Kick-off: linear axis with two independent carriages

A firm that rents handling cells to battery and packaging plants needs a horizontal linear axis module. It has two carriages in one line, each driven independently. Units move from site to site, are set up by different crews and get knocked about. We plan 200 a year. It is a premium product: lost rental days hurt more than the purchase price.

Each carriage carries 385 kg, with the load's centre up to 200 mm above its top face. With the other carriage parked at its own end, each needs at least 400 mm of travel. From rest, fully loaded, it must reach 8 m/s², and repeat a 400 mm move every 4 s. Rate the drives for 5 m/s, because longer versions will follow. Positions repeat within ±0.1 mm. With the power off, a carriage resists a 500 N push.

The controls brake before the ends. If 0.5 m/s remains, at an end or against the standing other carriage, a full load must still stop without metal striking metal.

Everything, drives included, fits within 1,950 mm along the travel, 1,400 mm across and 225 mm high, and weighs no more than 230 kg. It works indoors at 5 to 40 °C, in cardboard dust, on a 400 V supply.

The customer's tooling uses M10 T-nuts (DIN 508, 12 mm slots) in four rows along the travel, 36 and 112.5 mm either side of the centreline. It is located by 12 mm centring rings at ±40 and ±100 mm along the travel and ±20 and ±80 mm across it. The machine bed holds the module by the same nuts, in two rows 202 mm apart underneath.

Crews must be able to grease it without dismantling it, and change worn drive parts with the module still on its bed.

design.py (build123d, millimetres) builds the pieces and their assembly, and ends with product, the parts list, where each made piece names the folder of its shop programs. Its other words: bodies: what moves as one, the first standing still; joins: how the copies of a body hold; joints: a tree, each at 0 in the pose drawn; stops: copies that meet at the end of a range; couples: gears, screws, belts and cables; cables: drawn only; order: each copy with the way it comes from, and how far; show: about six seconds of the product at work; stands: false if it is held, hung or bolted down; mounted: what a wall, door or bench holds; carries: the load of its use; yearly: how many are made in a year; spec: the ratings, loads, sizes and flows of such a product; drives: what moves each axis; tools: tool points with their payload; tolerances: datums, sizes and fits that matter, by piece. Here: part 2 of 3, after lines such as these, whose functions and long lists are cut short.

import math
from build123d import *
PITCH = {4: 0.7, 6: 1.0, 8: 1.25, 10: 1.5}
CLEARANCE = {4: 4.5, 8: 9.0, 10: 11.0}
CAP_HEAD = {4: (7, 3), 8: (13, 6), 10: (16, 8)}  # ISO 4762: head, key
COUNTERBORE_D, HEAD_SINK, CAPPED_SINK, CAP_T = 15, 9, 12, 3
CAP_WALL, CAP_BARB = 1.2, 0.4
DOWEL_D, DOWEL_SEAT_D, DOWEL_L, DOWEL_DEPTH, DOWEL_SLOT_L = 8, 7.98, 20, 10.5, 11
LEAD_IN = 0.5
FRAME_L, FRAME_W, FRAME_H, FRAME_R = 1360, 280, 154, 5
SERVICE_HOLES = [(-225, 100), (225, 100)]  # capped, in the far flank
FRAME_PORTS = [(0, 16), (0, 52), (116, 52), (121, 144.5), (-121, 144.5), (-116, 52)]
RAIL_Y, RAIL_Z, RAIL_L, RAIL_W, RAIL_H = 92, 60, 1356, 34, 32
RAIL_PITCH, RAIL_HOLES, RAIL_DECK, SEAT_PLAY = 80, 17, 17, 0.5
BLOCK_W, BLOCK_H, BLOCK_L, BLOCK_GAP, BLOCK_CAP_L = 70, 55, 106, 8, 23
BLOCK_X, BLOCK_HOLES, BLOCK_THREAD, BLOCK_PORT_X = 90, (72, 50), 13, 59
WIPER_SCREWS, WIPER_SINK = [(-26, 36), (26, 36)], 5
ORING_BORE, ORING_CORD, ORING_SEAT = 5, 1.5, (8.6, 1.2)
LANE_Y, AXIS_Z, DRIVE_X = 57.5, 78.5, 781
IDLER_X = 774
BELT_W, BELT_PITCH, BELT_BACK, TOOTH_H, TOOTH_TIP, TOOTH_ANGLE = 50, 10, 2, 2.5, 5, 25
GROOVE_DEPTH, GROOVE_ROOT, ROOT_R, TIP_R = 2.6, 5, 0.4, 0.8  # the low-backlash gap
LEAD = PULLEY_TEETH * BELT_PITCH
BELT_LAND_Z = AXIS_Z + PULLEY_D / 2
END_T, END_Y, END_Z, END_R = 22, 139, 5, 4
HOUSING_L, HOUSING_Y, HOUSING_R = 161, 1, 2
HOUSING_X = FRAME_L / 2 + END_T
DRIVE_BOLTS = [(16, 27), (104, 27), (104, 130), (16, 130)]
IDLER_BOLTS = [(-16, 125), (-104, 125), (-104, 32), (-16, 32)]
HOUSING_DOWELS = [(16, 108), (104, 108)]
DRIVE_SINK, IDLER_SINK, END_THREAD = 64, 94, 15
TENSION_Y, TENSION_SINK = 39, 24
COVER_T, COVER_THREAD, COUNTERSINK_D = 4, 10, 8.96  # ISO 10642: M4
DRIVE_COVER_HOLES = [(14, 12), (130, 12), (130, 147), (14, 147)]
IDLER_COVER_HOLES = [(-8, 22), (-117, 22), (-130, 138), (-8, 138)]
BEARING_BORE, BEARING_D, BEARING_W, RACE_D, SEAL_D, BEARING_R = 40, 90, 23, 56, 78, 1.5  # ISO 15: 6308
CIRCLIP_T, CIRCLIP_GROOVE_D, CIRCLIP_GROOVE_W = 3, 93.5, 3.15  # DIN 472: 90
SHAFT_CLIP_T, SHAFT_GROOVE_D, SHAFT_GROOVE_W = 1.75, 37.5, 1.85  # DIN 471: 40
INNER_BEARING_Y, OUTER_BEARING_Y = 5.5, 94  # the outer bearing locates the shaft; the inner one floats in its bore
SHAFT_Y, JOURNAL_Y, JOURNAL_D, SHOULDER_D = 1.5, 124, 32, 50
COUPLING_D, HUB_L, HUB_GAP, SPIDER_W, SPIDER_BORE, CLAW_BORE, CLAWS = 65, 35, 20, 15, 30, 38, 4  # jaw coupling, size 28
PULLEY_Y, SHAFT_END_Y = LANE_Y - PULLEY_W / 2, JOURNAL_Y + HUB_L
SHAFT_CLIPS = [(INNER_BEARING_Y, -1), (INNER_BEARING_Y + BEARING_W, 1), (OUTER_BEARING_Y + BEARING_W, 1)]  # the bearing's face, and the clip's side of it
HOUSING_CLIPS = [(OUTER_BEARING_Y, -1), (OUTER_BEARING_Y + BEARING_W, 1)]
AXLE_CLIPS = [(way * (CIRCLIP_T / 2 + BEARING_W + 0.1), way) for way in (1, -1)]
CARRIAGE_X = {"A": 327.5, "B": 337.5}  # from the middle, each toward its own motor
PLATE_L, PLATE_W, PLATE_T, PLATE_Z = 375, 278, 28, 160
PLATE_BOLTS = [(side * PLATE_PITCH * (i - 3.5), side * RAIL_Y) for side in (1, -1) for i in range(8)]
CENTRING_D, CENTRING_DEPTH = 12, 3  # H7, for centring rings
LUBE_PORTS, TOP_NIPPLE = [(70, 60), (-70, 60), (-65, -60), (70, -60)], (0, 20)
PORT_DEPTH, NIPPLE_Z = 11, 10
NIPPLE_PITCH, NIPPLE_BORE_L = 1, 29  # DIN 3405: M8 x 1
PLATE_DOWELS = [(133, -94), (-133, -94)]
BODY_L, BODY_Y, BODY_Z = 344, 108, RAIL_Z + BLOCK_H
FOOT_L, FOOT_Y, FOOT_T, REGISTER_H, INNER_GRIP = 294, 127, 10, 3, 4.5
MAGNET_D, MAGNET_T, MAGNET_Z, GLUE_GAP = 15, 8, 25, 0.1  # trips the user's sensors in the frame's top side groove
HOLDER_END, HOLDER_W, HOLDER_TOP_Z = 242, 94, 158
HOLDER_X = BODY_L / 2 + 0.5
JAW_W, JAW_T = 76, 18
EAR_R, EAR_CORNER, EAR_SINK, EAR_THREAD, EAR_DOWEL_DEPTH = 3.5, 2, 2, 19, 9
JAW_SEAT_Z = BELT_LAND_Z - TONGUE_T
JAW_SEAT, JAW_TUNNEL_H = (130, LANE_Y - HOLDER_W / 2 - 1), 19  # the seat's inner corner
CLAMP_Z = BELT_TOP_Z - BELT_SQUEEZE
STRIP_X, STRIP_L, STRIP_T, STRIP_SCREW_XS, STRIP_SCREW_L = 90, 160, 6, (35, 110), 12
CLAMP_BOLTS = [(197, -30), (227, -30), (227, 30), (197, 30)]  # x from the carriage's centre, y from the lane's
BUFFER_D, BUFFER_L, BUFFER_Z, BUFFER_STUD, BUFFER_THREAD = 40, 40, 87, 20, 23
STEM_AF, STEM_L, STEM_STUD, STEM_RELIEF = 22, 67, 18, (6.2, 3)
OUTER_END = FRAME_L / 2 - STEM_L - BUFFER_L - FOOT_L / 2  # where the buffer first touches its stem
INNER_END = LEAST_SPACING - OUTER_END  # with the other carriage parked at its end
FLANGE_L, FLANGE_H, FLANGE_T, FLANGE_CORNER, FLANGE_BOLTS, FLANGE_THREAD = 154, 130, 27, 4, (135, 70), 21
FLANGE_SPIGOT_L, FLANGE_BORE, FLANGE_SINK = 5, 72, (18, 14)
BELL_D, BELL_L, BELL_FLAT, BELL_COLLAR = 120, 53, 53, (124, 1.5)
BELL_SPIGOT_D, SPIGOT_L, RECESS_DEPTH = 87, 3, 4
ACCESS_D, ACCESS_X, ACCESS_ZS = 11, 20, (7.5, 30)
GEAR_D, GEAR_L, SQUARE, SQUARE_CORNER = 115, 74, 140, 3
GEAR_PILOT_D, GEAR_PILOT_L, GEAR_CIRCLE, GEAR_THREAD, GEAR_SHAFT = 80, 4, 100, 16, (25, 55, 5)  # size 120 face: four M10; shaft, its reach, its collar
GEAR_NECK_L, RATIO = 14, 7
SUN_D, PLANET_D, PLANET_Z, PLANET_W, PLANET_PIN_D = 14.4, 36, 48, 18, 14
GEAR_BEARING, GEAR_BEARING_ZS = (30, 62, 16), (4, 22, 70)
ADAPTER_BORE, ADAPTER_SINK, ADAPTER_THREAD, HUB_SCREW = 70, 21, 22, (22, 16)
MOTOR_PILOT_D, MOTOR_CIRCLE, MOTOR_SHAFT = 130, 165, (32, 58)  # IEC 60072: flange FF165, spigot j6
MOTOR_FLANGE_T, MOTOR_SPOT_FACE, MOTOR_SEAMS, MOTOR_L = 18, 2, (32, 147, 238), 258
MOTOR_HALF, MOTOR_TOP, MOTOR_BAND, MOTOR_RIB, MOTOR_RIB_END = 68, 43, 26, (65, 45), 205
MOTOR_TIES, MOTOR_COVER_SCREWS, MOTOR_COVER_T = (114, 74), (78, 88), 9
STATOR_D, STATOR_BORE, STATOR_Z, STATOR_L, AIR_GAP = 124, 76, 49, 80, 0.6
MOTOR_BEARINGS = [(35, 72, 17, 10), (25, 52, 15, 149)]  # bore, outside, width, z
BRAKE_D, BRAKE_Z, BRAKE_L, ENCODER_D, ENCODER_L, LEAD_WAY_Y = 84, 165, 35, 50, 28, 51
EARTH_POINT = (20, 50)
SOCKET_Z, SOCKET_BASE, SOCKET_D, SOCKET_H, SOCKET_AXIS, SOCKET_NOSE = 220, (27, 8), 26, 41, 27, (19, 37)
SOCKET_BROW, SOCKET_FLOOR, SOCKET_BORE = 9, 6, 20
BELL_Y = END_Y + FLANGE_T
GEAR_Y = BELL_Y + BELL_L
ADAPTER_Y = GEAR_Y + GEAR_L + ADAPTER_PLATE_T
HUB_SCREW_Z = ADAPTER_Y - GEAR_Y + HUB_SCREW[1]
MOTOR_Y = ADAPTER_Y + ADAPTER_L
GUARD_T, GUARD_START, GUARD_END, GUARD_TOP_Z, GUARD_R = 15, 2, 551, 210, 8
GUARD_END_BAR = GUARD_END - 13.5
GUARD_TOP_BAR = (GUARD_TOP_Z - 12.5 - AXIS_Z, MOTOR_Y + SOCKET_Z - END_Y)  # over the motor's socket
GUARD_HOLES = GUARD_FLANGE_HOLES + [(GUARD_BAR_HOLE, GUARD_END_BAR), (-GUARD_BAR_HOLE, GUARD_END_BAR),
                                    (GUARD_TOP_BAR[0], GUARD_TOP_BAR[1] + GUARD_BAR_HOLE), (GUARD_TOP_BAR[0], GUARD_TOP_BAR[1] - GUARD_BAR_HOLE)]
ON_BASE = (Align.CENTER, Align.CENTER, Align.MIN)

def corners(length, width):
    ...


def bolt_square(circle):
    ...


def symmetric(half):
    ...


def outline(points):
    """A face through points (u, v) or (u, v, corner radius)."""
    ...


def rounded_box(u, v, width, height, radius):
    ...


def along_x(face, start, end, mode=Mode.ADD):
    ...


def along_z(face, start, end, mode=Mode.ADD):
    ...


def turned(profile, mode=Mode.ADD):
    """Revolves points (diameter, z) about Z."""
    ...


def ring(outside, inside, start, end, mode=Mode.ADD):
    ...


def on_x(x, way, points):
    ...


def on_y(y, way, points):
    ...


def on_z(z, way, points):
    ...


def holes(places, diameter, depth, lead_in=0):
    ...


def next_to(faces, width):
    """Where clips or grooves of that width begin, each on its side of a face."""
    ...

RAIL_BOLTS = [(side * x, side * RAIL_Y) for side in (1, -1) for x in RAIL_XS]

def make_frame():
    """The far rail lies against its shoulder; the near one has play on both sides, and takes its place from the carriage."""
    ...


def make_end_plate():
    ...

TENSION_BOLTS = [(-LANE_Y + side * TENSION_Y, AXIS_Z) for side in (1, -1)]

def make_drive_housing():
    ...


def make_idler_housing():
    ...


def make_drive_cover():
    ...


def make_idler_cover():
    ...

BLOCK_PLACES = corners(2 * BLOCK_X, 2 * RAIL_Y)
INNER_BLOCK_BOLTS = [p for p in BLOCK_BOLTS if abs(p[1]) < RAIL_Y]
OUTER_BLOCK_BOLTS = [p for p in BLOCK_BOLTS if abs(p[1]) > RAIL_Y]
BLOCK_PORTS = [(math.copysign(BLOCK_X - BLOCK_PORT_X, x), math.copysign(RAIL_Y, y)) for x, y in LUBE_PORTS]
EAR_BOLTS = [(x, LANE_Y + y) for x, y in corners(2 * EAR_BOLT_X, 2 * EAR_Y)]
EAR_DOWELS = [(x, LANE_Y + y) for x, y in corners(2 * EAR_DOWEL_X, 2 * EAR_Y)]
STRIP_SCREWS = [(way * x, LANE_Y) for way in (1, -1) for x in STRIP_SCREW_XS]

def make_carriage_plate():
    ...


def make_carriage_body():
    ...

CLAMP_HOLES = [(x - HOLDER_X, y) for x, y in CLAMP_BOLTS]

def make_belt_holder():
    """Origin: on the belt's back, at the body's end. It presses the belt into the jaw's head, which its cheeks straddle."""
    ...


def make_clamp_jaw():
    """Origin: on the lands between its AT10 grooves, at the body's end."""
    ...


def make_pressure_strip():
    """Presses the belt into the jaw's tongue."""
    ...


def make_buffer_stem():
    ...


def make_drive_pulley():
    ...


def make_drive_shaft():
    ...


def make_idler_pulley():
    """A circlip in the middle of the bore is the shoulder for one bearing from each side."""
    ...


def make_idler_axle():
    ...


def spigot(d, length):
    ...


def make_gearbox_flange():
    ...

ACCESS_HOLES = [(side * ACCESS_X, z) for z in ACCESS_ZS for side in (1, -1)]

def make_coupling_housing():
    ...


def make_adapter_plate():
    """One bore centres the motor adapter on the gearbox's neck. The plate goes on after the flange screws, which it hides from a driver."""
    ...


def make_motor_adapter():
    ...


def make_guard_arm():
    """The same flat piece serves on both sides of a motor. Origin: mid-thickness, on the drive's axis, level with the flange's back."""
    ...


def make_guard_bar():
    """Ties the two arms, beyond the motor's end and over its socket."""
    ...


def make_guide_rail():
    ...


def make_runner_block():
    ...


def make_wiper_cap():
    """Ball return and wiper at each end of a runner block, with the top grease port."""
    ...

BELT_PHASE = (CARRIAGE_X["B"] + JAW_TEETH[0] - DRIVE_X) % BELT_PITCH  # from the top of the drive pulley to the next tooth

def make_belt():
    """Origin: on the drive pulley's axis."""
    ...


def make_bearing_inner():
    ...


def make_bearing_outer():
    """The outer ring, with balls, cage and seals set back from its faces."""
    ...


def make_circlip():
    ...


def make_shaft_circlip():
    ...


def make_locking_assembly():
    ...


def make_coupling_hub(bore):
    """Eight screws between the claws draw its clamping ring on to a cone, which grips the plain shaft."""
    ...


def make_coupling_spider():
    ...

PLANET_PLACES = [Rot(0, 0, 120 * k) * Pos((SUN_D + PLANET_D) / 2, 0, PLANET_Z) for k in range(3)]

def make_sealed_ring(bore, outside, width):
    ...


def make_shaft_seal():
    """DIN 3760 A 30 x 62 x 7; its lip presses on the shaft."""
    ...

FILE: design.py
def make_gearbox_case():
    with BuildPart() as case:
        Cylinder(GEAR_D / 2, GEAR_L, align=ON_BASE)
        Cylinder(GEAR_PILOT_D / 2, GEAR_L + GEAR_NECK_L, align=ON_BASE)
        chamfer(case.edges().group_by(Axis.Z)[-1], LEAD_IN)
        spigot(GEAR_PILOT_D, GEAR_PILOT_L)
        ring(GEAR_BEARING[1], 0, -GEAR_PILOT_L, GEAR_L + GEAR_NECK_L, Mode.SUBTRACT)
        ring(SUN_D + 2 * PLANET_D, 0, PLANET_Z - 10, PLANET_Z + PLANET_W + 3, Mode.SUBTRACT)  # ring gear, at its pitch circle
        holes(on_z(0, -1, bolt_square(GEAR_CIRCLE)), 10, GEAR_THREAD)
        holes(on_z(GEAR_L, 1, bolt_square(GEAR_CIRCLE)), 8, GEAR_THREAD)
    return case.part


def make_gearbox_carrier():
    with BuildPart() as carrier:
        (shaft, reach, collar), journal = GEAR_SHAFT, GEAR_BEARING[0]
        turned([(0, -reach), (shaft - 2 * LEAD_IN, -reach), (shaft, LEAD_IN - reach), (shaft, -collar), (journal, -collar),
                (journal, PLANET_Z - 10), (journal + 7, PLANET_Z - 10), (journal + 7, PLANET_Z - 9), (76, PLANET_Z - 9), (76, PLANET_Z - 0.1), (0, PLANET_Z - 0.1)])
        with Locations(*PLANET_PLACES):
            with Locations((0, 0, -1)):
                Cylinder(PLANET_PIN_D / 2, PLANET_W + 2, align=ON_BASE)
            with Locations((0, 0, PLANET_W + 0.1)):
                Cylinder(PLANET_PIN_D / 2 + 3, 1.5, align=ON_BASE)
    return carrier.part


def make_gearbox_planet():
    with BuildPart() as planet:
        ring(PLANET_D - 0.2, PLANET_PIN_D + 0.06, 0, PLANET_W)
    return planet.part


def make_gearbox_sun():
    """Sun pinion with the clamp hub for the motor shaft."""
    with BuildPart() as sun:
        neck, collar, (journal, _, width) = GEAR_BEARING_ZS[2], HUB_SCREW_Z, GEAR_BEARING
        turned([(0, PLANET_Z + 0.5), (SUN_D, PLANET_Z + 0.5), (SUN_D, neck - 1), (journal, neck - 1), (journal, neck + width),
                (40, neck + width), (40, collar - 10), (62, collar - 10), (62, collar + 10), (0, collar + 10)])
        holes(on_z(collar + 10, 1, [(0, 0)]), MOTOR_SHAFT[0], 42.5, LEAD_IN)
        with Locations((0, 0, collar)):
            Box(32, 1.5, 20, align=(Align.MIN, Align.CENTER, Align.CENTER), mode=Mode.SUBTRACT)
        holes(on_y(-31, -1, [(HUB_SCREW[0], collar)]), 13.5, 23)
        holes(on_y(-31, -1, [(HUB_SCREW[0], collar)]), CLEARANCE[8], 31)
        holes(on_y(31, 1, [(HUB_SCREW[0], collar)]), 8, 31)
    return sun.part


# ---------------------------------------------------------------- bought: servo motor, origin on its flange face

def motor_section(ribs=True):
    root = MOTOR_TOP + 2
    flank = [(MOTOR_HALF, MOTOR_BAND), (*MOTOR_RIB, 2), (root + 4, MOTOR_RIB[1]), (root, MOTOR_RIB[1] + 3)] if ribs else [(MOTOR_HALF, MOTOR_BAND, 1), (root, MOTOR_BAND, 2)]
    quarter = flank + [(MOTOR_TOP, MOTOR_HALF, 2)]
    return outline(symmetric([(p[0], -p[1], *p[2:]) for p in reversed(quarter)] + quarter))


def screw_heads(places, diameter, height):
    with BuildPart() as head:
        Cylinder(diameter / 2, height, align=ON_BASE)
        with BuildSketch(Plane.XY.offset(height)):
            RegularPolygon(diameter / 4, 6, major_radius=False)
        extrude(amount=-height / 2, mode=Mode.SUBTRACT)
    with Locations(*places):
        add(head.part)


def make_motor_flange():
    with BuildPart() as flange:
        along_z(rounded_box(0, 0, SQUARE, SQUARE, 8), 0, MOTOR_FLANGE_T)
        chamfer(flange.edges().group_by(Axis.Z)[0], 0.5)
        along_z(motor_section(), MOTOR_FLANGE_T, MOTOR_SEAMS[0])
        spigot(MOTOR_PILOT_D, 3.5)
        bore, outside, _, z = MOTOR_BEARINGS[0]
        back = on_z(MOTOR_SEAMS[0], 1, [(0, 0)])
        holes(back, outside, MOTOR_SEAMS[0] - z)
        holes(back, bore + 1, MOTOR_SEAMS[0] + RECESS_DEPTH)
        holes(on_z(MOTOR_FLANGE_T, 1, bolt_square(MOTOR_CIRCLE)), CLEARANCE[10], MOTOR_FLANGE_T)
        holes(on_z(MOTOR_FLANGE_T, 1, bolt_square(MOTOR_CIRCLE)), CAP_HEAD[10][0] + 2, MOTOR_SPOT_FACE)
    return flange.part


def make_motor_case():
    with BuildPart() as case:
        along_z(motor_section(), *MOTOR_SEAMS[:2])
        chamfer(case.edges().group_by(Axis.Z)[0] + case.edges().group_by(Axis.Z)[-1], 0.4)
        ring(STATOR_D, 0, *MOTOR_SEAMS[:2], Mode.SUBTRACT)
    return case.part


def make_motor_end_shield():
    with BuildPart() as shield:
        along_z(motor_section(), MOTOR_SEAMS[1], MOTOR_RIB_END)
        along_z(motor_section(ribs=False), MOTOR_RIB_END, MOTOR_SEAMS[2])
        screw_heads(on_z(MOTOR_RIB_END, 1, corners(*MOTOR_TIES)), 10, 5)
        length = MOTOR_SEAMS[2] - MOTOR_SEAMS[1]
        holes(on_z(MOTOR_SEAMS[2], 1, [(0, 0)]), MOTOR_BEARINGS[1][1], length)
        holes(on_z(MOTOR_SEAMS[2], 1, [(0, LEAD_WAY_Y)]), 10, length)
        ring(BRAKE_D + 10, 0, BRAKE_Z, MOTOR_SEAMS[2], Mode.SUBTRACT)
        along_z(rounded_box(0, 0, 66, 2 * MOTOR_HALF - 12, 8), BRAKE_Z, MOTOR_SEAMS[2], Mode.SUBTRACT)
        holes(on_y(MOTOR_HALF, 1, [(0, SOCKET_Z)]), 18, 10)
        holes(on_z(BRAKE_Z, 1, [EARTH_POINT]), 4, COVER_THREAD + 2)
    return shield.part


def make_motor_cover():
    with BuildPart() as cover:
        start, root = MOTOR_SEAMS[2], MOTOR_TOP + 2
        face = start + MOTOR_COVER_T
        with BuildSketch(Plane.XY.offset(start)):
            with BuildLine():
                Polyline((-root, 48), (-root, -MOTOR_BAND), (-MOTOR_TOP, -MOTOR_HALF), (MOTOR_TOP, -MOTOR_HALF), (root, -MOTOR_BAND), (root, 48))
                ThreePointArc((root, 48), (0, 60), (-root, 48))
            make_face()
        extrude(amount=MOTOR_COVER_T)
        chamfer(cover.edges().group_by(Axis.Z)[-1], 2)
        brow = outline([(40, start), (MOTOR_HALF, start), (MOTOR_HALF - 1, start + 2), (40, start + 4)])
        along_x(brow, 1 - MOTOR_TOP, MOTOR_TOP - 1)
        with BuildPart() as band:
            with BuildSketch(Plane.XZ):
                with BuildLine():
                    Polyline((-57, MOTOR_L - 3), (-67, face - 1), (-MOTOR_HALF, start), (MOTOR_HALF, start), (67, face - 1), (57, MOTOR_L - 3))
                    ThreePointArc((57, MOTOR_L - 3), (0, MOTOR_L), (-57, MOTOR_L - 3))
                make_face()
            extrude(amount=MOTOR_BAND, both=True)
            fillet([e for e in band.edges() if e.center().Z > start + 1], 1.5)
        along_z(rounded_box(0, 0, 66, 70, 8), start, face - 3, Mode.SUBTRACT)
        holes(on_z(face, 1, corners(*MOTOR_COVER_SCREWS)), 9, 2.5)
        screw_heads(on_z(face - 2.5, 1, corners(*MOTOR_COVER_SCREWS)), 7, 4)
    return cover.part


def make_motor_stator():
    with BuildPart() as stator:
        ring(STATOR_D, STATOR_BORE, 0, STATOR_L)
        inner, outer = STATOR_BORE + 6, STATOR_D - 10
        turned([(inner, -14, 4), (outer, -14, 4), (outer, STATOR_L + 14, 4), (inner, STATOR_L + 14, 4)])  # end windings
    return stator.part


def make_motor_rotor():
    with BuildPart() as rotor:
        (shaft_d, shaft_l), (front_d, _, front_w, front_z), (rear_d, _, _, rear_z) = MOTOR_SHAFT, *MOTOR_BEARINGS
        magnets, end = STATOR_BORE - 2 * AIR_GAP, BRAKE_Z + BRAKE_L
        steps = [(shaft_d, 0), (front_d, front_z + front_w), (42, STATOR_Z), (magnets, STATOR_Z + STATOR_L), (32, rear_z),
                 (rear_d, BRAKE_Z + 6), (70, BRAKE_Z + 11), (rear_d, end - 1), (8, end + 10), (36, end + 12)]  # with brake disc and code disc
        profile, z = [(0, -shaft_l), (shaft_d - 2, -shaft_l)], 1 - shaft_l
        for d, to in steps:
            profile, z = profile + [(d, z), (d, to)], to
        turned(profile + [(0, z)])
    return rotor.part


def make_motor_brake():
    with BuildPart() as brake:
        ring(BRAKE_D, 30, 0, BRAKE_L)
        ring(72, 0, 5.8, 11.2, Mode.SUBTRACT)
    return brake.part


def make_motor_encoder():
    with BuildPart() as encoder:
        Cylinder(ENCODER_D / 2, ENCODER_L, align=ON_BASE)
        ring(ENCODER_D - 4, 0, 6, ENCODER_L - 2, Mode.SUBTRACT)
        ring(8.1, 0, 0, 6, Mode.SUBTRACT)
    return encoder.part


def make_encoder_board():
    with BuildPart() as board:
        Cylinder(ENCODER_D / 2 - 2, 1.6, align=ON_BASE)
        with Locations((0, 0, 1.6), (0, -13, 1.6), (0, 13, 1.6)):
            Box(12, 8, 2, align=ON_BASE)
    return board.part


def make_socket_elbow():
    """Origin: on the motor's top, Z up; the mouth points along Y."""
    with BuildPart() as elbow:
        side, height = SOCKET_BASE
        along_z(rounded_box(0, 0, side, side, 2), 0, height)
        turned([(0, height), (SOCKET_D - 1, height), (SOCKET_D, SOCKET_H, 1.5), (0, SOCKET_H)])
        root, brow, mouth = (Plane(on_y(y, 1, [(0, SOCKET_AXIS)])[0]) for y in (0, SOCKET_BROW, SOCKET_NOSE[0]))
        head = rounded_box(0, 0, SOCKET_D + 0.2, 2 * (SOCKET_H - SOCKET_AXIS), 2)
        extrude(root * head, SOCKET_NOSE[0])
        with BuildPart(mode=Mode.SUBTRACT):  # the square head runs out into the round neck
            with Locations(brow):
                Cylinder(SOCKET_D, (mouth.origin - brow.origin).length, align=ON_BASE)
                Cone(0.75 * SOCKET_D, SOCKET_D / 2 - 0.5, (mouth.origin - brow.origin).length, align=ON_BASE, mode=Mode.SUBTRACT)
            Box(2 * side, 2 * side, height, align=ON_BASE, mode=Mode.SUBTRACT)
        screw_heads(on_z(height, 1, corners(side - 6, side - 6)), 4, 1)
        holes(on_z(0, -1, [(0, 0)]), 18, height)
    return elbow.part


SOCKET_NOSE_L = SOCKET_NOSE[1] - SOCKET_NOSE[0]


def make_socket_nose():
    """M23 quick-lock shell, with lengthwise flutes."""
    with BuildPart() as nose:
        turned([(0, 0), (25, 0), (25, 3), (21, 3), (21, 5), (23, 5), (23, SOCKET_NOSE_L - 1), (22, SOCKET_NOSE_L),
                (SOCKET_BORE, SOCKET_NOSE_L), (SOCKET_BORE, SOCKET_FLOOR), (0, SOCKET_FLOOR)])
        with Locations((0, 0, 4)), PolarLocations(11.8, 6):
            Box(2, 3, SOCKET_NOSE_L, align=ON_BASE, mode=Mode.SUBTRACT)
    return nose.part


def make_socket_insert():
    """The hybrid socket's insulator, with power, brake and encoder pins."""
    with BuildPart() as insert:
        depth = SOCKET_NOSE_L - SOCKET_FLOOR - 1
        Cylinder(SOCKET_BORE / 2, depth, align=ON_BASE)
        ring(SOCKET_BORE - 2, 7, 3, depth, Mode.SUBTRACT)
        ring(5, 0, 3, depth, Mode.SUBTRACT)
        with PolarLocations(6.5, 8):
            Cylinder(0.9, depth - 1, align=ON_BASE)
    return insert.part


# ---------------------------------------------------------------- bought: small parts

def hex_prism(across, start, end, mode=Mode.ADD):
    with BuildSketch() as hexagon:
        RegularPolygon(across / 2, 6, major_radius=False)
    along_z(hexagon.face(), start, end, mode)


def make_cap_screw(size, length):
    head, key = CAP_HEAD[size]
    with BuildPart() as screw:
        turned([(0, -length), (size - 1.2, -length), (size, 0.6 - length), (size, 0), (head, 0), (head, 0.9 * size), (head - 0.18 * size, size), (0, size)])
        hex_prism(key, 0.45 * size, size, Mode.SUBTRACT)
    return screw.part


def make_cover_screw():
    with BuildPart() as screw:
        turned([(0, -12), (3.2, -12), (4, -11.6), (4, 2 - COUNTERSINK_D / 2), (COUNTERSINK_D, 0), (0, 0)])
        hex_prism(2.5, -1.76, 0, Mode.SUBTRACT)
    return screw.part


def make_earth_screw():
    with BuildPart() as screw:
        turned([(0, -10), (3.1, -10), (4, -9.5), (4, 0), (7.6, 0), (7.6, 0.4), (6, 1.6, 2), (3.2, 2.2), (0, 2.2)])
        hex_prism(2.5, 0.8, 2.2, Mode.SUBTRACT)
    return screw.part


def make_set_screw(size, length):
    with BuildPart() as screw:
        turned([(0, -length), (size - 1.2, -length), (size, 0.6 - length), (size, 0), (0, 0)])
        hex_prism(size / 2, -0.4 * length, 0, Mode.SUBTRACT)
    return screw.part


def make_pin(diameter, length, edge):
    with BuildPart() as pin:
        Cylinder(diameter / 2, length, align=ON_BASE)
        chamfer(pin.edges().filter_by(GeomType.CIRCLE), edge)
    return pin.part


def make_cap(diameter):
    """A thin skirt with a barbed ring grips the drilled hole."""
    with BuildPart() as cap:
        inside = diameter - 2 * CAP_WALL
        turned([(0, 0), (diameter, 0), (diameter, -CAP_T / 2), (diameter + CAP_BARB, -CAP_T / 2), (diameter + CAP_BARB, 2 * LEAD_IN - CAP_T),
                (diameter - LEAD_IN, -CAP_T), (inside, -CAP_T), (inside, -CAP_WALL), (0, -CAP_WALL)])
    return cap.part


def make_funnel_nipple():
    with BuildPart() as nipple:
        hex_prism(9, 0, 3.5)
        ring(8, 0, -6, 0)
        turned([(0, -6), (2, -6), (2, 1), (7, 3.5), (0, 3.5)], Mode.SUBTRACT)
    return nipple.part


def make_o_ring():
    with BuildPart() as seal:
        Torus((ORING_BORE + ORING_CORD) / 2, ORING_CORD / 2)
    return seal.part


def make_buffer():
    with BuildPart() as buffer:
        turned([(0, -BUFFER_STUD), (8, -BUFFER_STUD), (8, 0), (BUFFER_D, 0), (BUFFER_D, BUFFER_L, 1), (0, BUFFER_L)])
    return buffer.part


# ---------------------------------------------------------------- places

SIDES = {"A": Rot(0, 0, 180), "B": Rot(0, 0, 0)}
CARRIAGES = {side: turn * Pos(CARRIAGE_X[side], 0, 0) for side, turn in SIDES.items()}
PULLEY_TURN = 90 + 360 * (BELT_PHASE - BELT_PITCH * round(BELT_PHASE / BELT_PITCH)) / LEAD  # grooves on the belt's teeth
PLATE_TOP = PLATE_Z + PLATE_T
BLOCKS = [Pos(x, y, RAIL_Z) for x, y in BLOCK_PLACES]
CLAMPS = [Pos(0, LANE_Y, 0) * Rot(0, 0, turn) for turn in (0, 180)]


def ends(*places):
    return [turn * place for turn in SIDES.values() for place in places]


def riding(*places):
    return [carriage * place for carriage in CARRIAGES.values() for place in places]


def drive_line(y, turn=0):
    return on_y(y, 1, [(DRIVE_X, AXIS_Z)])[0] * Rot(0, 0, turn)


def idler_line(y):
    return on_y(y - LANE_Y, 1, [(IDLER_X, AXIS_Z)])[0]


def buffer_line(x, way):
    return on_x(x, way, [(0, BUFFER_Z)])[0]


WIPERS = riding(*[block * Rot(0, 0, turn) * Pos(BLOCK_L / 2, 0, 0) for block in BLOCKS for turn in (0, 180)])
BEARINGS = ends(drive_line(INNER_BEARING_Y), drive_line(OUTER_BEARING_Y), idler_line(CIRCLIP_T / 2), idler_line(-CIRCLIP_T / 2 - BEARING_W))
CIRCLIPS = ends(*map(drive_line, next_to(HOUSING_CLIPS, CIRCLIP_T)), idler_line(-CIRCLIP_T / 2))
SHAFT_CIRCLIPS = ends(*map(drive_line, next_to(SHAFT_CLIPS, SHAFT_CLIP_T)), *map(idler_line, next_to(AXLE_CLIPS, SHAFT_CLIP_T)))
PLANETS = ends(*[drive_line(GEAR_Y, PULLEY_TURN) * place for place in PLANET_PLACES])
ADAPTERS = [SIDES["A"] * drive_line(ADAPTER_Y, 90), SIDES["B"] * drive_line(ADAPTER_Y, -90)]  # both hub screws face +X, clear of the machine's bed
ACCESS_CAPS = [place for bell, adapter in zip(ends(drive_line(BELL_Y)), ADAPTERS)
               for place in [bell * p for p in on_y(BELL_FLAT, 1, ACCESS_HOLES)] + [adapter * on_y(-SQUARE / 2, -1, [HUB_SCREW])[0]]]
STEMS = ends(buffer_line(FRAME_L / 2, -1)) + [CARRIAGES["B"] * buffer_line(-FOOT_L / 2, -1)]
BUFFERS = riding(buffer_line(FOOT_L / 2, 1)) + [CARRIAGES["A"] * buffer_line(-FOOT_L / 2, -1)]


def placed(piece, places):
    return [place * piece for place in places]


if __name__ == "__main__":
    m8x20, m8x25, m8x30, m8x80 = (make_cap_screw(8, length) for length in (20, 25, 30, 80))
    dowel, screw_cap = make_pin(DOWEL_D, DOWEL_L, 0.8), make_cap(COUNTERBORE_D)
    cover_x = HOUSING_X + HOUSING_L
    socket = Pos(DRIVE_X, MOTOR_Y + SOCKET_Z, AXIS_Z + MOTOR_HALF)
    assembly = Compound(children=[
        Location((0, 0, 0)) * make_frame(),  # Frame-1
        *placed(make_guide_rail(), ends(Pos(0, -RAIL_Y, RAIL_Z))),  # Guide rail
        *placed(make_cap_screw(8, 35), on_z(RAIL_Z + RAIL_H - CAPPED_SINK, 1, RAIL_BOLTS)),  # Rail screw
        *placed(screw_cap, on_z(RAIL_Z + RAIL_H, 1, RAIL_BOLTS)),  # Rail cap
        *placed(screw_cap, on_y(FRAME_W / 2, 1, SERVICE_HOLES)),  # Frame cap
        *placed(make_end_plate(), ends(Pos(FRAME_L / 2, 0, 0))),  # End plate
        *placed(m8x30, ends(*on_x(HOUSING_X - HEAD_SINK, 1, FRAME_PORTS))),  # End plate screw
        *placed(make_buffer_stem(), STEMS),  # Buffer stem
        *placed(make_buffer(), BUFFERS),  # Buffer
        *placed(make_drive_housing(), ends(Pos(HOUSING_X, 0, 0))),  # Drive housing
        *placed(make_idler_housing(), ends(Pos(HOUSING_X, 0, 0))),  # Idler housing
        *placed(dowel, ends(*on_x(HOUSING_X - DOWEL_L / 2, 1, symmetric(HOUSING_DOWELS)))),  # Housing dowel
        *placed(m8x80, ends(*on_x(cover_x - IDLER_SINK, 1, IDLER_BOLTS))),  # Housing screw
        *placed(make_cap_screw(8, 110), ends(*on_x(cover_x - DRIVE_SINK, 1, DRIVE_BOLTS))),  # Long housing screw
        *placed(make_drive_cover(), ends(Pos(cover_x, 0, 0))),  # Drive cover
        *placed(make_idler_cover(), ends(Pos(cover_x, 0, 0))),  # Idler cover
        *placed(make_cover_screw(), ends(*on_x(cover_x + COVER_T, 1, DRIVE_COVER_HOLES + IDLER_COVER_HOLES))),  # Cover screw
        *placed(make_drive_shaft(), ends(drive_line(SHAFT_Y))),  # Drive shaft
        *placed(make_drive_pulley(), ends(drive_line(PULLEY_Y, PULLEY_TURN))),  # Drive pulley
        *placed(make_locking_assembly(), ends(drive_line(LANE_Y))),  # Locking assembly
        *placed(make_bearing_inner(), BEARINGS),  # Bearing inner ring
        *placed(make_bearing_outer(), BEARINGS),  # Bearing outer ring
        *placed(make_circlip(), CIRCLIPS),  # Circlip
        *placed(make_shaft_circlip(), SHAFT_CIRCLIPS),  # Shaft circlip
        *placed(make_idler_pulley(), ends(idler_line(0))),  # Idler pulley
        *placed(make_idler_axle(), ends(idler_line(0))),  # Idler axle
        *placed(m8x80, ends(*on_x(cover_x - TENSION_SINK, 1, TENSION_BOLTS))),  # Tension screw
        *placed(make_belt(), ends(Pos(DRIVE_X, LANE_Y, AXIS_Z))),  # Toothed belt
        *placed(make_runner_block(), riding(*BLOCKS)),  # Runner block
        *placed(make_wiper_cap(), WIPERS),  # Wiper cap
        *placed(make_cap_screw(4, 25), [wiper * p for wiper in WIPERS for p in on_x(BLOCK_CAP_L - WIPER_SINK, 1, WIPER_SCREWS)]),  # Wiper screw
        *placed(make_o_ring(), riding(*on_z(BODY_Z - ORING_SEAT[1] / 2, 1, BLOCK_PORTS))),  # O-ring
        *placed(make_carriage_body(), riding(Pos(0, 0, BODY_Z))),  # Carriage body
        *placed(m8x20, riding(*on_z(BODY_Z + FOOT_T, 1, OUTER_BLOCK_BOLTS))),  # Runner screw
        *placed(make_cap_screw(8, 16), riding(*on_z(BODY_Z + INNER_GRIP, 1, INNER_BLOCK_BOLTS))),  # Inner runner screw
        *placed(make_pin(MAGNET_D, MAGNET_T, 0.2), riding(*on_y(BODY_Y - MAGNET_T, 1, [(0, BODY_Z + MAGNET_Z)]))),  # Switch magnet
        *placed(make_clamp_jaw(), riding(*[clamp * Pos(HOLDER_X, 0, BELT_LAND_Z) for clamp in CLAMPS])),  # Clamp jaw
        *placed(m8x20, riding(*on_z(BELT_LAND_Z - EAR_SINK, 1, EAR_BOLTS))),  # Ear screw
        *placed(dowel, riding(*on_z(JAW_SEAT_Z - EAR_DOWEL_DEPTH + LEAD_IN, 1, EAR_DOWELS))),  # Ear dowel
        *placed(make_pressure_strip(), riding(*[clamp * Pos(STRIP_X, 0, CLAMP_Z + STRIP_T / 2) for clamp in CLAMPS])),  # Pressure strip
        *placed(make_set_screw(8, STRIP_SCREW_L), riding(*on_z(CLAMP_Z + STRIP_T + STRIP_SCREW_L, 1, STRIP_SCREWS))),  # Strip screw
        *placed(make_belt_holder(), riding(*[clamp * Pos(HOLDER_X, 0, CLAMP_Z) for clamp in CLAMPS])),  # Belt holder
        *placed(m8x25, riding(*[clamp * p for clamp in CLAMPS for p in on_z(HOLDER_TOP_Z - CAPPED_SINK, 1, CLAMP_BOLTS)])),  # Clamp screw
        *placed(screw_cap, riding(*[clamp * p for clamp in CLAMPS for p in on_z(HOLDER_TOP_Z, 1, CLAMP_BOLTS)])),  # Holder cap
        *placed(make_carriage_plate(), riding(Pos(0, 0, PLATE_Z))),  # Carriage plate
        *placed(dowel, riding(*on_z(PLATE_Z - DOWEL_L / 2, 1, PLATE_DOWELS))),  # Plate dowel
        *placed(m8x30, riding(*on_z(PLATE_TOP - CAPPED_SINK, 1, PLATE_BOLTS))),  # Plate screw
        *placed(screw_cap, riding(*on_z(PLATE_TOP, 1, PLATE_BOLTS))),  # Plate cap
        *placed(make_set_screw(8, 8), riding(*on_z(PLATE_TOP, 1, LUBE_PORTS))),  # Grease plug
        *placed(make_funnel_nipple(), riding(*[on_x(way * PLATE_L / 2, way, [(0, PLATE_Z + NIPPLE_Z)])[0] for way in (1, -1)])),  # Funnel nipple
        *placed(make_set_screw(6, 6), riding(Pos(*TOP_NIPPLE, PLATE_TOP - CENTRING_DEPTH))),  # Centre plug
        *placed(make_gearbox_flange(), ends(drive_line(END_Y))),  # Gearbox flange
        *placed(make_cap_screw(10, 45), ends(*[drive_line(BELL_Y) * Pos(*p) for p in corners(*FLANGE_BOLTS)])),  # Flange screw
        *placed(make_coupling_housing(), ends(drive_line(BELL_Y))),  # Coupling housing
        *placed(make_cap(ACCESS_D), ACCESS_CAPS),  # Access cap
        *placed(make_coupling_hub(JOURNAL_D), ends(drive_line(JOURNAL_Y))),  # Pulley coupling hub
        *placed(make_coupling_spider(), ends(drive_line(SHAFT_END_Y + HUB_GAP / 2))),  # Coupling spider
        *placed(make_coupling_hub(GEAR_SHAFT[0]), ends(drive_line(GEAR_Y - GEAR_SHAFT[2], 180 / CLAWS) * Rot(180, 0, 0))),  # Gearbox coupling hub
        *placed(make_cap_screw(10, 80), ends(*[drive_line(END_Y) * p for p in on_z(FLANGE_SINK[1], -1, bolt_square(GEAR_CIRCLE))])),  # Gearbox screw
        *placed(make_gearbox_case(), ends(drive_line(GEAR_Y))),  # Gearbox case
        *placed(make_gearbox_carrier(), ends(drive_line(GEAR_Y, PULLEY_TURN))),  # Gearbox carrier
        *placed(make_gearbox_planet(), PLANETS),  # Gearbox planet
        *placed(make_gearbox_sun(), [adapter * Pos(0, 0, GEAR_Y - ADAPTER_Y) for adapter in ADAPTERS]),  # Gearbox sun
        *placed(m8x20, [adapter * on_y(-8, -1, [HUB_SCREW])[0] for adapter in ADAPTERS]),  # Hub screw
        *placed(make_sealed_ring(*GEAR_BEARING), ends(*[drive_line(GEAR_Y + z) for z in GEAR_BEARING_ZS])),  # Gearbox bearing
        *placed(make_shaft_seal(), ends(drive_line(GEAR_Y - GEAR_PILOT_L))),  # Gearbox seal
        *placed(make_adapter_plate(), ends(drive_line(GEAR_Y + GEAR_L))),  # Adapter plate
        *placed(make_motor_adapter(), ADAPTERS),  # Motor adapter
        *placed(make_cap_screw(8, 65), ends(*[drive_line(MOTOR_Y - ADAPTER_SINK) * Pos(*p) for p in bolt_square(GEAR_CIRCLE)])),  # Adapter screw
        *placed(make_motor_flange(), ends(drive_line(MOTOR_Y))),  # Motor flange
        *placed(make_motor_case(), ends(drive_line(MOTOR_Y))),  # Motor case
        *placed(make_motor_end_shield(), ends(drive_line(MOTOR_Y))),  # Motor end shield
        *placed(make_motor_cover(), ends(drive_line(MOTOR_Y))),  # Motor cover
        *placed(make_motor_stator(), ends(drive_line(MOTOR_Y + STATOR_Z))),  # Motor stator
        *placed(make_motor_rotor(), ends(drive_line(MOTOR_Y))),  # Motor rotor
        *placed(make_sealed_ring(*MOTOR_BEARINGS[0][:3]), ends(drive_line(MOTOR_Y + MOTOR_BEARINGS[0][3]))),  # Motor front bearing
        *placed(make_sealed_ring(*MOTOR_BEARINGS[1][:3]), ends(drive_line(MOTOR_Y + MOTOR_BEARINGS[1][3]))),  # Motor rear bearing
        *placed(make_motor_brake(), ends(drive_line(MOTOR_Y + BRAKE_Z))),  # Motor brake
        *placed(make_motor_encoder(), ends(drive_line(MOTOR_Y + BRAKE_Z + BRAKE_L))),  # Motor encoder
        *placed(make_encoder_board(), ends(drive_line(MOTOR_Y + BRAKE_Z + BRAKE_L + ENCODER_L / 2))),  # Encoder board
        *placed(make_earth_screw(), ends(drive_line(MOTOR_Y + BRAKE_Z) * Pos(*EARTH_POINT))),  # Earth screw
        *placed(make_socket_elbow(), ends(socket)),  # Socket elbow
        *placed(make_socket_nose(), ends(socket * on_y(SOCKET_NOSE[0], 1, [(0, SOCKET_AXIS)])[0])),  # Socket nose
        *placed(make_socket_insert(), ends(socket * on_y(SOCKET_NOSE[0] + SOCKET_FLOOR, 1, [(0, SOCKET_AXIS)])[0])),  # Socket insert
        *placed(make_cap_screw(10, 35), ends(*[drive_line(MOTOR_Y + MOTOR_FLANGE_T - MOTOR_SPOT_FACE) * Pos(*p) for p in bolt_square(MOTOR_CIRCLE)])),  # Motor screw
        *placed(make_guard_arm(), ends(*[drive_line(END_Y) * Pos(way * (FLANGE_L + GUARD_T) / 2, 0, 0) for way in (1, -1)])),  # Guard arm
        *placed(make_guard_bar(), ends(drive_line(END_Y) * Pos(0, 0, GUARD_END_BAR), drive_line(END_Y) * Pos(0, *GUARD_TOP_BAR) * Rot(90, 0, 0))),  # Guard bar
        *placed(m8x30, ends(*[drive_line(END_Y) * p for way in (1, -1) for p in on_x(way * (FLANGE_L / 2 + GUARD_T), way, GUARD_HOLES)])),  # Guard screw
    ])


# ---------------------------------------------------------------- the product

PAYLOAD_KG, TOP_SPEED, PEAK_TORQUE, MOTOR_TORQUE, GEAR_EFFICIENCY = 385, 5000, 250, 12.8, 0.97
NEWTONS_PER_NM = 2000 * math.pi / LEAD
PRETENSION = 4200  # N in each strand, set by a span's frequency; it is over the peak thrust, so no span goes slack
TIGHT_SIDE = 2 * PRETENSION
# Twelve teeth in mesh carry 4.4 kN from rest and 2.8 kN at top speed: peak torque and top speed do not apply together.
BRIGHT, BLACK, MOTOR_BLACK = "anodised aluminium", "#3e3e40 anodised aluminium", "#262426 paint"
MOTOR = "synchronous servo motor, flange 140, 400 V, 12.8 Nm, 38.8 Nm peak, 6000 rpm, with 24 V holding brake 20 Nm and multiturn absolute encoder"
GEARBOX = "planetary gearbox, size 120, one stage, ratio 7, 250 Nm peak, plain output shaft 25 x 50"
RUNNER = "ball runner block size 35, slimline long high, C 66.7 kN, preload 2%, with end wipers"
BEARING = "deep groove ball bearing 6308-2RS C4, 40 x 90 x 23, C 42.3 kN"  # of its 28 to 46 microns of play, the idler's rim takes 24 at most

MOTOR_PARTS = ["Motor flange", "Motor case", "Motor end shield", "Motor cover", "Motor stator", "Motor rotor", "Motor front bearing",
               "Motor rear bearing", "Motor brake", "Motor encoder", "Encoder board", "Earth screw", "Socket elbow", "Socket nose", "Socket insert"]
GEARBOX_PARTS = ["Gearbox case", "Gearbox carrier", "Gearbox planet", "Gearbox sun", "Gearbox bearing", "Gearbox seal"]
RUNNING_PARTS = ["Carriage body", "Runner block", "Wiper cap", "Wiper screw", "O-ring", "Runner screw", "Inner runner screw", "Switch magnet",
                 "Clamp jaw", "Ear screw", "Ear dowel", "Buffer"]
CARRIAGE_PARTS = RUNNING_PARTS + ["Pressure strip", "Strip screw", "Belt holder", "Clamp screw", "Holder cap",
                                  "Carriage plate", "Plate dowel", "Plate screw", "Plate cap", "Grease plug", "Funnel nipple"]
PER_SIDE = {"Rail screw": RAIL_HOLES, "Rail cap": RAIL_HOLES, "End plate screw": 6, "Housing dowel": 4, "Housing screw": 4, "Long housing screw": 4, "Cover screw": 8,
            "Bearing inner ring": 4, "Bearing outer ring": 4, "Circlip": 3, "Shaft circlip": 5, "Tension screw": 2,
            "Runner block": 4, "Wiper cap": 8, "Wiper screw": 16, "O-ring": 4, "Runner screw": 8, "Inner runner screw": 8,
            "Clamp jaw": 2, "Ear screw": 4, "Ear dowel": 4, "Pressure strip": 2, "Strip screw": 4, "Belt holder": 2, "Clamp screw": 8, "Holder cap": 8,
            "Plate dowel": 2, "Plate screw": 16, "Plate cap": 16, "Grease plug": 4, "Funnel nipple": 2, "Flange screw": 4, "Access cap": 5,
            "Gearbox screw": 4, "Gearbox planet": 3, "Gearbox bearing": 3, "Adapter screw": 4, "Motor screw": 4,
            "Guard arm": 2, "Guard bar": 2, "Guard screw": 12}
MIDDLE_STOP = {"A": ["Buffer-3"], "B": ["Buffer stem-3"]}
CENTRE_FITTING = {"A": ["Centre plug-1"], "B": ["Centre plug-2"]}
UP, DOWN, RIGHT = [0, 0, 1], [0, 0, -1], [1, 0, 0]


def made(name, material, finish, **more):
    return {name: {"folder": name.lower().replace(" ", "_"), "material": material, "finish": finish, **more}}


def bought(name, material, finish, grams, **more):
    return {"bought": name, "material": material, "finish": finish, "grams": grams, **more}


def thread(male, size, start, end, pitch=None):
    return {"male": male, "d": size, "pitch": pitch or PITCH[size], "from": list(start), "to": list(end)}


def fit(at, size, ra=0.8):
    return {"at": list(at), "size": size, "ra": ra}


def level(at, within):
    return {"at": list(at), "place": within}


def held(*features):
    return {"general": "ISO 2768-mK", "features": list(features)}


class Side:
    """One carriage with its belt, drive and idler, and the end of the frame that carries its motor."""

    def __init__(self, name, other):
        self.name, self.other, self.index = name, other, list(SIDES).index(name)
        self.sign = 1 if name == "B" else -1
        self.out, self.back = [self.sign, 0, 0], [-self.sign, 0, 0]
        self.motorward, self.inward = [0, self.sign, 0], [0, -self.sign, 0]

    def all(self, *pieces):
        return [f"{piece}-{self.index * PER_SIDE.get(piece, 1) + k + 1}" for piece in pieces for k in range(PER_SIDE.get(piece, 1))]

    def one(self, piece, k=0):
        return self.all(piece)[k]

    def bearing(self, k):
        return [self.one("Bearing inner ring", k), self.one("Bearing outer ring", k)]

    def at(self, x, y, z):
        return [self.sign * x, self.sign * y, z]

    def travel(self, x):
        """The joint's value with the carriage's centre x from the middle, toward its motor."""
        return self.sign * (x - CARRIAGE_X[self.name])

    def far(self):
        return Side(self.other, self.name)

    def bodies(self):
        n = self.name
        return {f"carriage {n}": self.all(*CARRIAGE_PARTS) + MIDDLE_STOP[n] + CENTRE_FITTING[n],
                f"pulley {n}": self.all("Drive shaft", "Drive pulley", "Locking assembly", "Pulley coupling hub", "Coupling spider", "Gearbox coupling hub", "Gearbox carrier")
                + self.all("Bearing inner ring")[:2] + self.all("Shaft circlip")[:3],
                f"idler {n}": self.far().all("Idler pulley") + self.far().all("Bearing outer ring")[2:] + self.far().all("Circlip")[2:],
                f"rotor {n}": self.all("Motor rotor", "Gearbox sun", "Hub screw"),
                **{f"planet {n}{k + 1}": [planet] for k, planet in enumerate(self.all("Gearbox planet"))}}

    def joints(self):
        n = self.name
        hinges = [(f"pulley {n}", "frame", self.at(DRIVE_X, LANE_Y, AXIS_Z)), (f"idler {n}", "frame", self.at(-IDLER_X, LANE_Y, AXIS_Z)),
                  (f"rotor {n}", "frame", self.at(DRIVE_X, MOTOR_Y, AXIS_Z))]
        hinges += [(f"planet {n}{k + 1}", f"pulley {n}", list(PLANETS[3 * self.index + k].position)) for k in range(3)]
        return [{"name": f"carriage {n}", "type": "slide", "on": "frame", "moves": f"carriage {n}", "at": self.at(CARRIAGE_X[n], 0, BODY_Z), "axis": [1, 0, 0],
                 "range": sorted([self.travel(OUTER_END), self.travel(INNER_END)]),
                 "after": {f"carriage {self.other}": self.far().travel(OUTER_END)}},
                *[{"name": name, "type": "hinge", "on": on, "moves": name, "at": at, "axis": [0, 1, 0]} for name, on, at in hinges]]

    def stops(self):
        joint = f"carriage {self.name}"
        return [{"joint": joint, "at": self.travel(OUTER_END), "between": self.all("Buffer", "Buffer stem")},
                {"joint": joint, "at": self.travel(INNER_END), "between": MIDDLE_STOP[self.name] + MIDDLE_STOP[self.other]}]

    def couples(self):
        n, belt = self.name, self.one("Toothed belt")
        return [{"follows": f"pulley {n}", "drive": f"carriage {n}", "ratio": 360 / LEAD, "between": [self.one("Clamp jaw"), self.one("Drive pulley")], "belt": belt},
                {"follows": f"idler {n}", "drive": f"carriage {n}", "ratio": 360 / LEAD, "between": [self.one("Clamp jaw", 1), self.far().one("Idler pulley")], "belt": belt},
                {"follows": f"rotor {n}", "drive": f"pulley {n}", "ratio": RATIO, "between": self.all("Gearbox sun", "Gearbox carrier"), "unit": True},
                *[{"follows": f"planet {n}{k + 1}", "drive": f"pulley {n}", "ratio": -(SUN_D + 2 * PLANET_D) / PLANET_D,
                   "between": [planet, self.one("Gearbox carrier")], "unit": True} for k, planet in enumerate(self.all("Gearbox planet"))]]

    def joins(self):
        one, every = self.one, self.all
        pressed = [(every("Rail cap"), one("Guide rail")), (every("Plate cap"), one("Carriage plate")), (every("Holder cap")[:4], one("Belt holder")),
                   (every("Holder cap")[4:], one("Belt holder", 1)), (every("Access cap")[:4], one("Coupling housing")), (every("Access cap")[4:], one("Motor adapter")),
                   (every("Housing dowel"), one("End plate")), (every("Plate dowel", "Ear dowel"), one("Carriage body")),
                   (every("Bearing inner ring")[:2], one("Drive shaft")), (every("Bearing outer ring")[2:], one("Idler pulley")),
                   (every("Frame cap"), "Frame-1")]
        clamped = [("Locking assembly", "Drive shaft"), ("Locking assembly", "Drive pulley"), ("Pulley coupling hub", "Drive shaft"),
                   ("Gearbox coupling hub", "Gearbox carrier"), ("Gearbox sun", "Motor rotor")]
        return [*[[copy, seat, "press"] for copies, seat in pressed for copy in copies],
                [one("Switch magnet"), one("Carriage body"), "glue"],
                *[[*every(*pair), "clamp"] for pair in clamped]]

    def cables(self):
        def point(x, up, z, way):
            return ["frame", self.at(DRIVE_X + x, MOTOR_Y + z, AXIS_Z + up), way]
        pins, brake_back = MOTOR_HALF + SOCKET_BASE[1], BRAKE_Z + BRAKE_L
        return [{"d": 4, "finish": "orange plastic", "through": [point(0, pins, SOCKET_Z - 3, DOWN), point(0, MOTOR_HALF - 1, SOCKET_Z - 3, DOWN),
                                                                 point(0, LEAD_WAY_Y, brake_back, self.inward), point(0, LEAD_WAY_Y, STATOR_Z + STATOR_L + 14, self.inward)]},
                {"d": 2, "finish": "red plastic", "through": [point(5, pins, SOCKET_Z, DOWN), point(5, LEAD_WAY_Y, SOCKET_Z, DOWN), point(5, 34, brake_back, self.inward)]},
                {"d": 2.5, "finish": "grey plastic", "through": [point(0, pins, SOCKET_Z + 4, DOWN), point(0, ENCODER_D / 2, SOCKET_Z + 4, DOWN)]},
                {"d": 2.5, "finish": "green plastic", "through": [point(-5, pins, SOCKET_Z, DOWN), point(-5, MOTOR_HALF - 7, SOCKET_Z, DOWN),
                                                                  point(-EARTH_POINT[0], EARTH_POINT[1], brake_back - 5, self.inward),
                                                                  point(-EARTH_POINT[0], EARTH_POINT[1], BRAKE_Z + 2.2, self.inward)]}]

    def carriage_steps(self):
        every, n = self.all, self.name
        # Both carriages have their blocks tightened on one setting gauge, so that they share the track to which the second rail is laid.
        # The blocks come with their wiper caps fitted
        caps, screws = every("Wiper cap"), every("Wiper screw")
        blocks = [step for k, block in enumerate(every("Runner block")) for step in (
            {"group": block, "steps": [put([block]), put([caps[2 * k]], self.out, 20), put([caps[2 * k + 1]], self.back, 20),
                                       put(screws[4 * k:4 * k + 2], self.out, 40), put(screws[4 * k + 2:4 * k + 4], self.back, 40)]},
            put([f"@{block}"], DOWN, 60))]
        jaws = [put([jaw], way, 180) for jaw, way in zip(every("Clamp jaw"), (self.out, self.back))]
        return [{"group": f"carriage {n}", "steps": [
                    put(every("Carriage body")), put(every("Switch magnet"), self.motorward, 30), put(every("O-ring"), DOWN, 60), *blocks,
                    put(every("Runner screw", "Inner runner screw"), UP, 70), *jaws, put(every("Ear dowel"), UP, 50), put(every("Ear screw"), UP, 50),
                    put(every("Buffer"), self.out, 100), put(MIDDLE_STOP[n], self.back, 100)]},
                put([f"@carriage {n}"], self.out, 650)]

    def second_rail_steps(self):
        # The carriage is run along the loose rail, and each screw is tightened beside it.
        run = {copy: self.at(-2 * CARRIAGE_X[self.name], 0, 0) for copy in self.all(*RUNNING_PARTS) + MIDDLE_STOP[self.name]}
        return [step for copies in (self.far().all("Rail screw"), self.far().all("Rail cap"))
                for step in (put(copies[:RAIL_HOLES // 2], UP, 120), {**put(copies[RAIL_HOLES // 2:], UP, 120), "aside": run})]

    def end_steps(self):
        every, n, clips, shaft_clips = self.all, self.name, self.all("Circlip"), self.all("Shaft circlip")
        # Each bearing is pressed by the ring that is tight. The locking assembly's screws take 17 Nm, through the inner bearing's bore.
        return [{"group": f"end plate {n}", "steps": [put(every("End plate")), put(every("Buffer stem"), self.back, 30)]},
                put([f"@end plate {n}"], self.out, 120), put(every("End plate screw"), self.out, 50), put(every("Housing dowel"), self.out, 30),
                {"group": f"shaft {n}", "steps": [put(every("Drive shaft")), put(self.bearing(1), self.motorward, 80), put(shaft_clips[2:3], self.motorward, 60)]},
                {"group": f"drive head {n}", "steps": [
                    put(every("Drive housing")), put(clips[:1], self.motorward, 60), put(every("Drive pulley"), self.out, 160), put([f"@shaft {n}"], self.motorward, 150),
                    put(clips[1:2], self.motorward, 60), put(every("Locking assembly"), self.inward, 90), put(shaft_clips[1:2], self.inward, 40),
                    put(self.bearing(0), self.inward, 40), put(shaft_clips[:1], self.inward, 20),
                    put(every("Pulley coupling hub"), self.motorward, 50), put(every("Coupling spider"), self.motorward, 30)]},
                put([f"@drive head {n}"], self.out, 30), put(every("Long housing screw"), self.out, 190),
                {"group": f"idler {n}", "steps": [
                    put(every("Idler pulley")), put(clips[2:], self.inward, 40), put(self.bearing(2), self.motorward, 40), put(self.bearing(3), self.inward, 40),
                    put(every("Idler axle"), self.inward, 90), put(shaft_clips[3:4], self.motorward, 30), put(shaft_clips[4:], self.inward, 30)]},
                {"group": f"idler head {n}", "steps": [put(every("Idler housing")), put([f"@idler {n}"], self.back, 150), put(every("Tension screw"), self.out, 120)]},
                put([f"@idler head {n}"], self.out, 180), put(every("Housing screw"), self.out, 190)]

    def belt_steps(self):
        # The belt is drawn through its chamber on a cord, led round the open pulleys, and each end is fed into its tunnel and dropped into the jaw.
        every, n = self.all, self.name
        strips = [{"put": [strip], "path": [self.at(way * JAW_SEAT[0], 0, 0), [0, 0, 60]]} for strip, way in zip(every("Pressure strip"), (1, -1))]
        return [{"put": every("Toothed belt"), "in_place": "threaded"}, *strips, put(every("Strip screw"), UP, 30),
                put(every("Belt holder"), UP, 60), put(every("Clamp screw"), UP, 50), put(every("Holder cap"), UP, 20),
                put(every("Plate dowel"), UP, 20), put(every("Carriage plate"), UP, 30), put(every("Plate screw"), UP, 50), put(every("Plate cap"), UP, 20),
                put(every("Grease plug") + CENTRE_FITTING[n], UP, 20), put(every("Funnel nipple")[:1], self.out, 20), put(every("Funnel nipple")[1:], self.back, 20)]

    def drive_steps(self):
        every, n = self.all, self.name
        # The gear set plugs into the spider, and is screwed on while a straight driver still passes the round gearbox.
        return [put(every("Drive cover", "Idler cover"), self.out, 20), put(every("Cover screw"), self.out, 20),
                {"group": f"gear set {n}", "steps": [
                    put(every(*GEARBOX_PARTS)), put(every("Hub screw"), RIGHT, 60), put(every("Gearbox coupling hub"), self.inward, 60),
                    put(every("Coupling housing"), self.inward, 70), put(every("Gearbox flange"), self.inward, 30), put(every("Gearbox screw"), self.inward, 110)]},
                put([f"@gear set {n}"], self.motorward, 70), put(every("Flange screw"), self.motorward, 250),
                put(every("Adapter plate"), self.motorward, 70), put(every("Motor adapter"), self.motorward, 40), put(every("Adapter screw"), self.motorward, 100),
                put(every(*MOTOR_PARTS), self.motorward, 70), put(every("Motor screw"), self.motorward, 280),
                put(every("Access cap")[4:], RIGHT, 20), put(every("Access cap")[:4], UP, 40)]

    def guard_steps(self):
        # The guard is built on the bench, slid over the motor and screwed to the flange from both sides.
        (inner, outer), screws, n = self.all("Guard arm"), self.all("Guard screw"), self.name
        return [{"group": f"guard {n}", "steps": [
                    put([inner]), put(self.all("Guard bar"), self.out, 40), put(screws[2:6], self.back, 50),
                    put([outer], self.out, 40), put(screws[8:], self.out, 50)]},
                put([f"@guard {n}"], self.motorward, 560), put(screws[:2], self.back, 50), put(screws[6:8], self.out, 50)]


def put(copies, way=None, travel=None):
    return {"put": copies, "from": way, "travel": travel} if way else {"put": copies}


A, B = Side("A", "B"), Side("B", "A")
SCREW_CAP = bought("plastic cover cap 15 for M8 counterbores", "acetal (POM)", "#3a3a3a plastic", 0.4, flexible=True)
KEEL_THREADS = [thread(False, 8, (way * FOOT_L / 2, 0, BUFFER_Z - BODY_Z), (way * (FOOT_L / 2 - BUFFER_THREAD), 0, BUFFER_Z - BODY_Z)) for way in (1, -1)]
NIPPLE_THREADS = [thread(False, 8, (way * PLATE_L / 2, 0, NIPPLE_Z), (way * (PLATE_L / 2 - PORT_DEPTH), 0, NIPPLE_Z), NIPPLE_PITCH) for way in (1, -1)]

product = {
    "name": "Dual-carriage linear axis module",
    "yearly": 200,
    "pieces": {
        **made("Frame", "aluminium 6063-T6", BRIGHT),
        **made("End plate", "aluminium 6061-T6", BRIGHT, threads=[thread(False, 8, (0, 0, BUFFER_Z), (END_T, 0, BUFFER_Z))]),
        **made("Drive housing", "aluminium 6061-T6", BLACK),
        **made("Idler housing", "aluminium 6061-T6", BLACK),
        **made("Drive cover", "aluminium 5052-H32", BLACK),
        **made("Idler cover", "aluminium 5052-H32", BLACK),
        **made("Carriage plate", "aluminium 6063-T6", BRIGHT, threads=NIPPLE_THREADS),
        **made("Carriage body", "aluminium 6063-T6", BRIGHT, threads=KEEL_THREADS),
        **made("Belt holder", "aluminium 6061-T6", BRIGHT),
        **made("Clamp jaw", "aluminium 6061-T6", BRIGHT, threads=[thread(False, 8, (*p, -JAW_T), (*p, -GROOVE_DEPTH)) for p in CLAMP_HOLES]),
        **made("Pressure strip", "mild steel S235", "zinc steel"),
        **made("Buffer stem", "free-cutting steel 11SMnPb30", "zinc steel", threads=[thread(True, 8, (0, 0, -STEM_RELIEF[1]), (0, 0, -STEM_STUD))]),
        **made("Drive pulley", "aluminium 6061-T6", "aluminium"),
        **made("Drive shaft", "alloy steel 42CrMo4", "steel"),
        **made("Idler pulley", "steel C45", "zinc steel"),
        **made("Idler axle", "alloy steel 42CrMo4", "steel"),
        **made("Gearbox flange", "aluminium 6061-T6", BLACK),
        **made("Coupling housing", "aluminium 6061-T6", BRIGHT),
        **made("Adapter plate", "aluminium 6061-T6", BLACK),
        **made("Motor adapter", "aluminium 6061-T6", BLACK),
        **made("Guard arm", "aluminium 6061-T6", BLACK),
        **made("Guard bar", "aluminium 6061-T6", BLACK),
        "Guide rail": bought(f"ball guide rail size 35, {RAIL_L} long", "bearing steel 100Cr6", "steel", 8500),
        "Runner block": bought(RUNNER, "bearing steel 100Cr6", "steel", 1900,
                               threads=[thread(False, 8, (*p, BLOCK_H), (*p, BLOCK_H - BLOCK_THREAD)) for p in corners(*BLOCK_HOLES)]
                               + [thread(False, 4, (way * BLOCK_L / 2, *p), (way * (BLOCK_L / 2 - COVER_THREAD), *p)) for p in WIPER_SCREWS for way in (1, -1)]),
        "Wiper cap": bought(RUNNER, "acetal (POM)", "black plastic", 70),
        "Toothed belt": bought("toothed belt 50 AT10, open length, polyurethane with reinforced steel cords, 11 kN allowable pull", "TPU", "#bdbdb6 plastic", 1150),
        "Bearing inner ring": bought(BEARING, "bearing steel 100Cr6", "steel", 200),
        "Bearing outer ring": bought(BEARING, "bearing steel 100Cr6", "steel", 440),
        "Circlip": bought("circlip DIN 472 90 x 3", "spring steel", "blackened steel", 36, flexible=True),
        "Shaft circlip": bought("circlip DIN 471 40 x 1.75", "spring steel", "blackened steel", 6, flexible=True),
        "Locking assembly": bought("self-centring keyless clamping set 40 x 65 x 31, eight M6, 1000 Nm", "steel C45", "steel", 490),
        "Pulley coupling hub": bought("clamping ring hub of a backlash-free jaw coupling size 28, bore 32, grips 500 Nm", "alloy steel 42CrMo4", "blackened steel", 730),
        "Gearbox coupling hub": bought("clamping ring hub of a backlash-free jaw coupling size 28, bore 25, grips 380 Nm", "alloy steel 42CrMo4", "blackened steel", 810),
        "Coupling spider": bought("spider of a backlash-free jaw coupling size 28, 64 Shore D, 200 Nm lasting, 400 Nm peak", "TPU", "green plastic", 27),
        "Buffer": bought("polyurethane buffer 40 x 40, 95 Shore A, steel disc at each end, stud M8 x 20", "TPU", "black rubber", 115,
                         threads=[thread(True, 8, (0, 0, 0), (0, 0, -BUFFER_STUD))]),
        "Gearbox case": bought(GEARBOX, "steel C45", "#39393b paint", 3700,
                               threads=[thread(False, size, (*p, z), (*p, z + way * GEAR_THREAD)) for p in bolt_square(GEAR_CIRCLE) for size, z, way in ((10, 0, 1), (8, GEAR_L, -1))]),
        "Gearbox carrier": bought(GEARBOX, "alloy steel 42CrMo4", "steel", 850),
        "Gearbox planet": bought(GEARBOX, "case-hardening steel 16MnCr5", "steel", 120),
        "Gearbox sun": bought(GEARBOX, "case-hardening steel 16MnCr5", "steel", 540,
                              threads=[thread(False, 8, *[(HUB_SCREW[0], y, HUB_SCREW_Z) for y in (0.75, 16)])]),
        "Gearbox bearing": bought(GEARBOX, "bearing steel 100Cr6", "steel", 200),
        "Gearbox seal": bought(GEARBOX, "rubber NBR", "black rubber", 20),
        "Motor flange": bought(MOTOR, "aluminium A380", MOTOR_BLACK, 1400),
        "Motor case": bought(MOTOR, "aluminium 6063-T6", MOTOR_BLACK, 1350),
        "Motor end shield": bought(MOTOR, "aluminium A380", MOTOR_BLACK, 1700,
                                   threads=[thread(False, 4, (*EARTH_POINT, BRAKE_Z), (*EARTH_POINT, BRAKE_Z - COVER_THREAD - 2))]),
        "Earth screw": bought(MOTOR, "bolt steel 23MnB4", "zinc steel", 1.3, threads=[thread(True, 4, (0, 0, 0), (0, 0, -COVER_THREAD))]),
        "Motor cover": bought(MOTOR, "aluminium A380", MOTOR_BLACK, 400),
        "Motor stator": bought(MOTOR, "electrical steel M270-35A", "copper", 4600),
        "Motor rotor": bought(MOTOR, "steel C45", "steel", 3000),
        "Motor front bearing": bought(MOTOR, "bearing steel 100Cr6", "steel", 290),
        "Motor rear bearing": bought(MOTOR, "bearing steel 100Cr6", "steel", 130),
        "Motor brake": bought(MOTOR, "steel C45", "zinc steel", 950),
        "Motor encoder": bought(MOTOR, "aluminium 6061-T6", "aluminium", 70),
        "Encoder board": bought(MOTOR, "FR4", "green plastic", 8),
        "Socket elbow": bought(MOTOR, "zinc", MOTOR_BLACK, 80),
        "Socket nose": bought(MOTOR, "brass C360", "chrome", 30),
        "Socket insert": bought(MOTOR, "PBT-GF30 V0", "black plastic", 4),
        "Rail screw": {"bought": "ISO4762 M8x35"},
        "End plate screw": {"bought": "ISO4762 M8x30"},
        "Plate screw": {"bought": "ISO4762 M8x30"},
        "Adapter screw": {"bought": "ISO4762 M8x65"},
        "Housing screw": {"bought": "ISO4762 M8x80"},
